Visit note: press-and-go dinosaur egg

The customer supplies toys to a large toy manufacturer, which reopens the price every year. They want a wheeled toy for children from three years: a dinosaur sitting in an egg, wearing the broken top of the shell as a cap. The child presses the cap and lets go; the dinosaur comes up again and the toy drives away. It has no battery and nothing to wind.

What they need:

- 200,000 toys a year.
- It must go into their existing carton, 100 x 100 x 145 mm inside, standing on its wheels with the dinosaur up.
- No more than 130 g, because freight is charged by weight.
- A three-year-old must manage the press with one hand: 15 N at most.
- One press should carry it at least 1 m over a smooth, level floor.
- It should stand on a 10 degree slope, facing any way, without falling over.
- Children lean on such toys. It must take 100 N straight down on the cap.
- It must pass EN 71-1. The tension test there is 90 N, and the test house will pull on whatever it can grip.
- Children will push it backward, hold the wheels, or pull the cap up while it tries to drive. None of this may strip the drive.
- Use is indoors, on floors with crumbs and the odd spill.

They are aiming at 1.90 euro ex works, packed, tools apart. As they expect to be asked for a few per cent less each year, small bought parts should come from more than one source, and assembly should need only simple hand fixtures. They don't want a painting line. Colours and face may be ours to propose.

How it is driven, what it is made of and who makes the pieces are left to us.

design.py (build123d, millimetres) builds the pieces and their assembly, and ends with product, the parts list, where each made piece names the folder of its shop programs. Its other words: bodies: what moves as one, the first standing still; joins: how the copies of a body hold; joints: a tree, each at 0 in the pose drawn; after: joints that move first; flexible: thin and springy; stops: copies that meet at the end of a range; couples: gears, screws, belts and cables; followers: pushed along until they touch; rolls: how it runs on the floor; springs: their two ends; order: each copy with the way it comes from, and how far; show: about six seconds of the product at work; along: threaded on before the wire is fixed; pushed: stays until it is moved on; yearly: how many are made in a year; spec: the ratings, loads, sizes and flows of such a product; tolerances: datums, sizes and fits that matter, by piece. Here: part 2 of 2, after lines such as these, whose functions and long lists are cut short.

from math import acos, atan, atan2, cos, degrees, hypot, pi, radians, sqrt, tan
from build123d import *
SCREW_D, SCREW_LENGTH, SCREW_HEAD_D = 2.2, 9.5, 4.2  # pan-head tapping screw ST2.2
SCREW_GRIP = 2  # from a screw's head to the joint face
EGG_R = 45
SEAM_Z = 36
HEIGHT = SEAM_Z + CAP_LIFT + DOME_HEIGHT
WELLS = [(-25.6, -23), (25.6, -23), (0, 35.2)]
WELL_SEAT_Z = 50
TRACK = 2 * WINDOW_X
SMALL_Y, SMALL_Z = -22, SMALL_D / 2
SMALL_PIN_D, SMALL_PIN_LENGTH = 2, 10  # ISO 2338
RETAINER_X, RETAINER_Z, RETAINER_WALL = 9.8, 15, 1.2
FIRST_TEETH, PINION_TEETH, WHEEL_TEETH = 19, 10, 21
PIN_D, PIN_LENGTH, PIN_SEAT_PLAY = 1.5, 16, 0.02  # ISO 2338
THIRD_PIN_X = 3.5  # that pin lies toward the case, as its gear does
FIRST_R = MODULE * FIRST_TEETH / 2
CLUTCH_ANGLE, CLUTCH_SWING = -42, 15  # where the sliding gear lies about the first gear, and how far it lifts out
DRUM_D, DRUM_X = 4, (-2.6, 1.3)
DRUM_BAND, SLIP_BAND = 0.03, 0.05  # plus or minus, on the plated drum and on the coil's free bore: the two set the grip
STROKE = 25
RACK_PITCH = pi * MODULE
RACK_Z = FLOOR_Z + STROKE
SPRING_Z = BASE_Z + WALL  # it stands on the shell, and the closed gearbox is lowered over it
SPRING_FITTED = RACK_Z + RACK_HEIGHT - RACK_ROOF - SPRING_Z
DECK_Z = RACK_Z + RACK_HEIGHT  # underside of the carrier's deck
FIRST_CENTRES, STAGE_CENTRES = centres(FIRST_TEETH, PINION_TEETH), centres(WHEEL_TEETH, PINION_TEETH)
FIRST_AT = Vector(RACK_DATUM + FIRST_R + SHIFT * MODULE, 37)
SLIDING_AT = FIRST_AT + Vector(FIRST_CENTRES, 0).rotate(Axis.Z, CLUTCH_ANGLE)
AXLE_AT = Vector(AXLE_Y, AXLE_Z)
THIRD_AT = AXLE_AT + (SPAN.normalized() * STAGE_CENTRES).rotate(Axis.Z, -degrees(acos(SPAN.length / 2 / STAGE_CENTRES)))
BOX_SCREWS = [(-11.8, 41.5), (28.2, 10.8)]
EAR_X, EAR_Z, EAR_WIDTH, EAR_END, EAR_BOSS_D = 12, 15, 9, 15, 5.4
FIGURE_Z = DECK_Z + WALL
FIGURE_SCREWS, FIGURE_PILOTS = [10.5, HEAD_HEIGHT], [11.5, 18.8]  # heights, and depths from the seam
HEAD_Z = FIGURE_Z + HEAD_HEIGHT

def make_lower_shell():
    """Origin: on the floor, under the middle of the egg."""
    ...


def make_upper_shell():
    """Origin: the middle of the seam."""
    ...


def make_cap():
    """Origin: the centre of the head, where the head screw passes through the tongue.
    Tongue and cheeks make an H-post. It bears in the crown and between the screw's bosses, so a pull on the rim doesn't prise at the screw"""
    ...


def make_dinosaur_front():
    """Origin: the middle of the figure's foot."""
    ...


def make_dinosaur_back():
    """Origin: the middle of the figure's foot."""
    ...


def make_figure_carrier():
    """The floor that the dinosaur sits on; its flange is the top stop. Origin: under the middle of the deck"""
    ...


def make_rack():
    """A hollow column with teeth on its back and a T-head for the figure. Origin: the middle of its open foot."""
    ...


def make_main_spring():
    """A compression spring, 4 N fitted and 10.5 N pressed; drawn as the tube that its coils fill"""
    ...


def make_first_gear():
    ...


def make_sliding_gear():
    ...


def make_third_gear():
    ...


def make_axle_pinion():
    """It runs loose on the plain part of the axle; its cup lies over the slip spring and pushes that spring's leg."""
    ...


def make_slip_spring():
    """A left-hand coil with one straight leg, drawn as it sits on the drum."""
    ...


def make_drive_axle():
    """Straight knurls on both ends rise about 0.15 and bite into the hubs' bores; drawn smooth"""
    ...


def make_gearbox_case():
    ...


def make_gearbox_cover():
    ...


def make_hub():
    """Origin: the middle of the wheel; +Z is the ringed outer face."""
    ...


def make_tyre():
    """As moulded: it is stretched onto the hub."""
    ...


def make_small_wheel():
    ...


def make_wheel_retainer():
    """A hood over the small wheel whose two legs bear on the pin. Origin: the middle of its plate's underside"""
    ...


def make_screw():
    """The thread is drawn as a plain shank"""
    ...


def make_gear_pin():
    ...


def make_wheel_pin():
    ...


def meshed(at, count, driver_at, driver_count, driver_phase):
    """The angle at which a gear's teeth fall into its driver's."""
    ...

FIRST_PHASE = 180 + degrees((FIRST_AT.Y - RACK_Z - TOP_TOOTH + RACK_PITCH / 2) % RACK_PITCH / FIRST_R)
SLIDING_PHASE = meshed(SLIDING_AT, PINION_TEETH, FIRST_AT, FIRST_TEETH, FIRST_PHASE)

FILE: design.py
THIRD_PHASE = meshed(THIRD_AT, PINION_TEETH, SLIDING_AT, WHEEL_TEETH, SLIDING_PHASE)
AXLE_PHASE = meshed(AXLE_AT, PINION_TEETH, THIRD_AT, WHEEL_TEETH, THIRD_PHASE)


def across(centre, x=0, turn=0):
    """The place of a piece whose own Z lies along the toy's X, through centre = (y, z)."""
    return Location(Plane.YZ) * Location((*tuple(centre)[:2], x), (0, 0, turn))


FLIP = Rot(180, 0, 0)
SMALL_AT = Vector(SMALL_Y, SMALL_Z)

if __name__ == "__main__":
    screw, gear_pin, hub, tyre = make_screw(), make_gear_pin(), make_hub(), make_tyre()
    assembly = Compound(children=[
        Location((0, 0, 0)) * make_lower_shell(),  # Lower shell-1
        Location((0, 0, SEAM_Z)) * make_upper_shell(),  # Upper shell-1
        Location((0, 0, HEAD_Z)) * make_cap(),  # Cap-1
        Location((0, 0, FIGURE_Z)) * make_dinosaur_front(),  # Dinosaur front-1
        Location((0, 0, FIGURE_Z)) * make_dinosaur_back(),  # Dinosaur back-1
        Location((0, 0, DECK_Z)) * make_figure_carrier(),  # Figure carrier-1
        Location((0, 0, RACK_Z)) * make_rack(),  # Rack-1
        Location((0, 0, SPRING_Z)) * make_main_spring(),  # Main spring-1
        across((0, 0)) * make_gearbox_case(),  # Gearbox case-1
        across((0, 0)) * make_gearbox_cover(),  # Gearbox cover-1
        across(FIRST_AT, turn=FIRST_PHASE) * make_first_gear(),  # First gear-1
        across(SLIDING_AT, turn=SLIDING_PHASE) * make_sliding_gear(),  # Sliding gear-1
        across(THIRD_AT, turn=THIRD_PHASE) * make_third_gear(),  # Third gear-1
        across(AXLE_AT, turn=AXLE_PHASE) * make_axle_pinion(),  # Axle pinion-1
        across(AXLE_AT, turn=AXLE_PHASE) * make_slip_spring(),  # Slip spring-1
        *[across(at, x - PIN_LENGTH / 2) * gear_pin for at, x in ((FIRST_AT, 0), (SLIDING_AT, 0), (THIRD_AT, THIRD_PIN_X))],  # Gear pin
        across(AXLE_AT) * make_drive_axle(),  # Drive axle-1
        across(AXLE_AT, -TRACK / 2) * FLIP * hub,  # Hub-1
        across(AXLE_AT, TRACK / 2) * hub,  # Hub-2
        *[across(AXLE_AT, side * TRACK / 2) * tyre for side in (-1, 1)],  # Tyre
        across(SMALL_AT) * make_small_wheel(),  # Small wheel-1
        across(SMALL_AT, -SMALL_PIN_LENGTH / 2) * make_wheel_pin(),  # Wheel pin-1
        Location((0, SMALL_Y, RETAINER_Z)) * make_wheel_retainer(),  # Wheel retainer-1
        *[across(at, -SCREW_GRIP) * FLIP * screw for at in BOX_SCREWS],  # Screw
        *[Location((side * RETAINER_X, SMALL_Y, RETAINER_Z + SCREW_GRIP)) * screw for side in (-1, 1)],  # Screw
        *[Location((side * EAR_X, 0, EAR_Z + SCREW_GRIP)) * screw for side in (-1, 1)],  # Screw
        *[Location((x, y, WELL_SEAT_Z)) * FLIP * screw for x, y in WELLS],  # Screw
        *[Location((0, SCREW_GRIP, FIGURE_Z + height), (-90, 0, 0)) * screw for height in FIGURE_SCREWS],  # Screw
    ])

# ---- Motion
RACK_RATIO = -degrees(1 / FIRST_R)  # degrees of the first gear to a millimetre of the rack
STAGE_RATIO = WHEEL_TEETH / PINION_TEETH
TOOTH_ANGLE = 360 / PINION_TEETH
# The one-way clutch: a sinking rack rolls the sliding gear up its slots, clear of the third gear. A rising rack pulls it back,
# and it pushes the third gear round. When the rack stops, the running wheels throw it out again and the toy coasts
CLUTCH_ROLL = CLUTCH_SWING * (FIRST_TEETH + PINION_TEETH) / PINION_TEETH
ROLL_AT = FIRST_AT + Vector(FIRST_CENTRES * FIRST_TEETH / (FIRST_TEETH + PINION_TEETH), 0).rotate(Axis.Z, CLUTCH_ANGLE + CLUTCH_SWING / 2)  # where the two pitch circles touch
LOST_MOTION = 3  # of the rack, while the clutch opens or shuts
DRIVEN_TEETH, COASTING_TEETH = 24, 18
RACK_PER_TOOTH = RACK_PITCH / STAGE_RATIO
DRIVING = DRIVEN_TEETH * RACK_PER_TOOTH
THROWN_TEETH = DRIVEN_TEETH + LOST_MOTION / RACK_PER_TOOTH

LEAN, PULL = 100, 90  # newtons, both brief: a child leaning on the cap, and the tension test of EN 71-1
SHELL_COLOUR, GREEN = "#d3dbd7 plastic", "#478a22 plastic"
UP, DOWN, LEFT, RIGHT, FRONT, BACK = [0, 0, 1], [0, 0, -1], [-1, 0, 0], [1, 0, 0], [0, -1, 0], [0, 1, 0]


def hinge(name, centre, on="egg", **more):
    return {"name": name, "type": "hinge", "on": on, "moves": name, "at": [0, centre.X, centre.Y], "axis": RIGHT, **more}


def put(copies, way, travel):
    return {"put": copies.split(", "), "from": way, "travel": travel}


product = {
    "name": "Press-and-go dinosaur egg",
    "yearly": 200000,
    "pieces": {
        "Lower shell": {"folder": "lower_shell", "material": "ABS", "finish": SHELL_COLOUR},
        "Upper shell": {"folder": "upper_shell", "material": "ABS", "finish": SHELL_COLOUR},
        "Cap": {"folder": "cap", "material": "ABS", "finish": SHELL_COLOUR},
        "Dinosaur front": {"folder": "dinosaur_front", "material": "ABS", "finish": GREEN},
        "Dinosaur back": {"folder": "dinosaur_back", "material": "ABS", "finish": GREEN},
        "Figure carrier": {"folder": "figure_carrier", "material": "ABS", "finish": GREEN},
        "Rack": {"folder": "rack", "material": "acetal (POM)", "finish": "white plastic"},
        "Main spring": {"folder": "main_spring", "material": "spring steel", "finish": "steel"},
        "Gearbox case": {"folder": "gearbox_case", "material": "ABS", "finish": "#b9b4a6 plastic"},
        "Gearbox cover": {"folder": "gearbox_cover", "material": "ABS", "finish": "#b9b4a6 plastic"},
        "First gear": {"folder": "first_gear", "material": "PA6", "finish": "#e9e0c4 plastic"},
        "Sliding gear": {"folder": "sliding_gear", "material": "acetal (POM)", "finish": "white plastic"},
        "Third gear": {"folder": "third_gear", "material": "PA6", "finish": "#e9e0c4 plastic"},
        "Axle pinion": {"folder": "axle_pinion", "material": "acetal (POM)", "finish": "white plastic"},
        "Slip spring": {"folder": "slip_spring", "material": "spring steel", "finish": "steel", "flexible": True},
        "Drive axle": {"folder": "drive_axle", "material": "cold-heading steel C10C", "finish": "nickel"},
        "Hub": {"folder": "hub", "material": "ABS", "finish": "#cbc2ec plastic"},
        "Tyre": {"folder": "tyre", "material": "TPE", "finish": "#ff7216 plastic"},
        "Small wheel": {"folder": "small_wheel", "material": "ABS", "finish": GREEN},
        "Wheel retainer": {"folder": "wheel_retainer", "material": "ABS", "finish": GREEN},
        "Gear pin": {"bought": f"ISO2338 {PIN_D}x{PIN_LENGTH}"},
        "Wheel pin": {"bought": f"ISO2338 {SMALL_PIN_D}x{SMALL_PIN_LENGTH}"},
        "Screw": {"bought": f"TAPPING {SCREW_D}x{SCREW_LENGTH}"},
    },
    "tolerances": {"Drive axle": {"features": [{"at": [DRUM_D / 2, 0, sum(DRUM_X) / 2], "size": [-DRUM_BAND, DRUM_BAND]}]}},
    "bodies": {
        "egg": ["Lower shell-1", "Upper shell-1", "Gearbox case-1", "Gearbox cover-1"],
        "plunger": ["Rack-1", "Figure carrier-1", "Dinosaur front-1", "Dinosaur back-1", "Cap-1", "Screw-10", "Screw-11"],
        "first gear": ["First gear-1"],
        "clutch": ["Gear pin-2"],
        "sliding gear": ["Sliding gear-1"],
        "third gear": ["Third gear-1"],
        "axle pinion": ["Axle pinion-1", "Slip spring-1"],
        "axle": ["Drive axle-1", "Hub-1", "Hub-2", "Tyre-1", "Tyre-2"],
        "small wheel": ["Small wheel-1"],
    },
    "joins": [
        ["Hub-1", "Drive axle-1", "press"],
        ["Hub-2", "Drive axle-1", "press"],
        ["Tyre-1", "Hub-1", "press"],
        ["Tyre-2", "Hub-2", "press"],
    ],
    "joints": [
        {"name": "plunger", "type": "slide", "on": "egg", "moves": "plunger", "at": [0, 0, RACK_Z], "axis": UP, "range": [-STROKE, 0], "after": {"clutch": CLUTCH_ROLL}},
        hinge("first gear", FIRST_AT),
        # The pin slides 2.4 mm in slots curved about the first gear; a hinge at the rolling point follows that path
        hinge("clutch", ROLL_AT, range=[0, CLUTCH_ROLL], holds_by="load"),
        hinge("sliding gear", SLIDING_AT, on="clutch"),
        hinge("third gear", THIRD_AT),
        hinge("axle", AXLE_AT, moves="axle pinion"),
        # Pinion and axle turn as one up to 10.5 N mm; only an overload moves this joint.
        hinge("slip clutch", AXLE_AT, on="axle pinion", moves="axle", holds_by=["Slip spring-1", "Drive axle-1"]),
        hinge("small wheel", SMALL_AT),
    ],
    "stops": [
        {"joint": "plunger", "at": 0, "between": ["Figure carrier-1", "Upper shell-1"]},
        {"joint": "plunger", "at": -STROKE, "between": ["Rack-1", "Gearbox case-1"]},
        {"joint": "clutch", "at": 0, "between": ["Gear pin-2", "Gearbox case-1"]},
        {"joint": "clutch", "at": CLUTCH_ROLL, "between": ["Gear pin-2", "Gearbox case-1"]},
    ],
    "couples": [
        {"follows": "first gear", "drive": "plunger", "ratio": RACK_RATIO, "between": ["First gear-1", "Rack-1"]},
        {"follows": "sliding gear", "drive": "first gear", "ratio": -FIRST_TEETH / PINION_TEETH, "between": ["Sliding gear-1", "First gear-1"]},
        {"follows": "axle", "drive": "third gear", "ratio": -STAGE_RATIO, "between": ["Axle pinion-1", "Third gear-1"]},
    ],
    "followers": [{"joint": "third gear", "between": ["Third gear-1", "Sliding gear-1"], "pushed": True}],
    "springs": [{"copy": "Main spring-1", "from": ["egg", [0, 0, SPRING_Z]], "to": ["plunger", [0, 0, SPRING_Z + SPRING_FITTED]]}],
    "rolls": {"along": FRONT, "wheels": [["axle", "Tyre-1", "Tyre-2"], ["small wheel", "Small wheel-1"]], "driven_by": "axle"},
    "order": [
        {"put": ["Lower shell-1"]},
        {"group": "front wheel", "steps": [{"put": ["Small wheel-1"]}, put("Wheel pin-1", RIGHT, 12)]},
        put("@front wheel", UP, 50),
        put("Wheel retainer-1", UP, 50),
        put("Screw-3, Screw-4", UP, 50),
        {"group": "axle", "steps": [{"put": ["Drive axle-1"]}, put("Slip spring-1", RIGHT, 30), put("Axle pinion-1", RIGHT, 30)]},
        {"group": "left wheel", "steps": [{"put": ["Hub-1"]}, put("Tyre-1", LEFT, 12)]},
        {"group": "right wheel", "steps": [{"put": ["Hub-2"]}, put("Tyre-2", RIGHT, 12)]},
        {"group": "gearbox", "steps": [
            {"put": ["Gearbox case-1"]},
            put("Gear pin-1, Gear pin-3", LEFT, 20),
            put("Third gear-1", LEFT, 20),
            put("@axle", LEFT, 45),
            put("Sliding gear-1", LEFT, 20),
            put("Gear pin-2", LEFT, 20),
            put("First gear-1", LEFT, 20),
            put("Rack-1", LEFT, 20),
            put("Gearbox cover-1", LEFT, 30),
            put("Screw-1, Screw-2", LEFT, 25),
            put("@left wheel", LEFT, 12),
            put("@right wheel", RIGHT, 12),
        ]},
        put("Main spring-1", UP, 55),
        put("@gearbox", UP, 75),  # the rack's keeper takes the spring's 4 N until the egg is closed
        put("Screw-5, Screw-6", UP, 70),
        put("Figure carrier-1", UP, 20),
        put("Dinosaur front-1", FRONT, 40),
        put("Dinosaur back-1", BACK, 40),
        put("Screw-10", BACK, 35),
        put("Upper shell-1", UP, 100),
        put("Screw-7, Screw-8, Screw-9", DOWN, 60),
        put("Cap-1", UP, 35),
        put("Screw-11", BACK, 45),
    ],
    "show": [
        {"move": {"plunger": -LOST_MOTION, "clutch": CLUTCH_ROLL}, "seconds": 0.3, "steady": True},
        {"move": {"plunger": -STROKE}, "seconds": 1.0},
        {"move": {"plunger": -DRIVING - LOST_MOTION}, "seconds": 0.1, "steady": True},
        {"move": {"plunger": -DRIVING, "clutch": 0}, "seconds": 0.3, "steady": True},
        {"move": {"plunger": 0, "third gear": -DRIVEN_TEETH * TOOTH_ANGLE}, "seconds": 2.2, "steady": True},
        {"move": {"clutch": CLUTCH_ROLL, "third gear": -THROWN_TEETH * TOOTH_ANGLE}, "seconds": 0.2, "steady": True},
        {"move": {"third gear": -(THROWN_TEETH + COASTING_TEETH) * TOOTH_ANGLE}, "seconds": 2, "steady": True},
    ],
    "spec": {
        "size": [2 * EGG_R, 2 * EGG_R, HEIGHT],
        "grams": 110,
        "loads": [
            {"on": "Cap-1", "newtons": LEAN, "way": DOWN, "at": [0, 0, HEIGHT]},
            {"joint": "plunger", "newtons": LEAN},
            {"on": "Cap-1", "newtons": PULL, "way": UP, "at": [0, 0, HEIGHT]},
        ],
    },
}
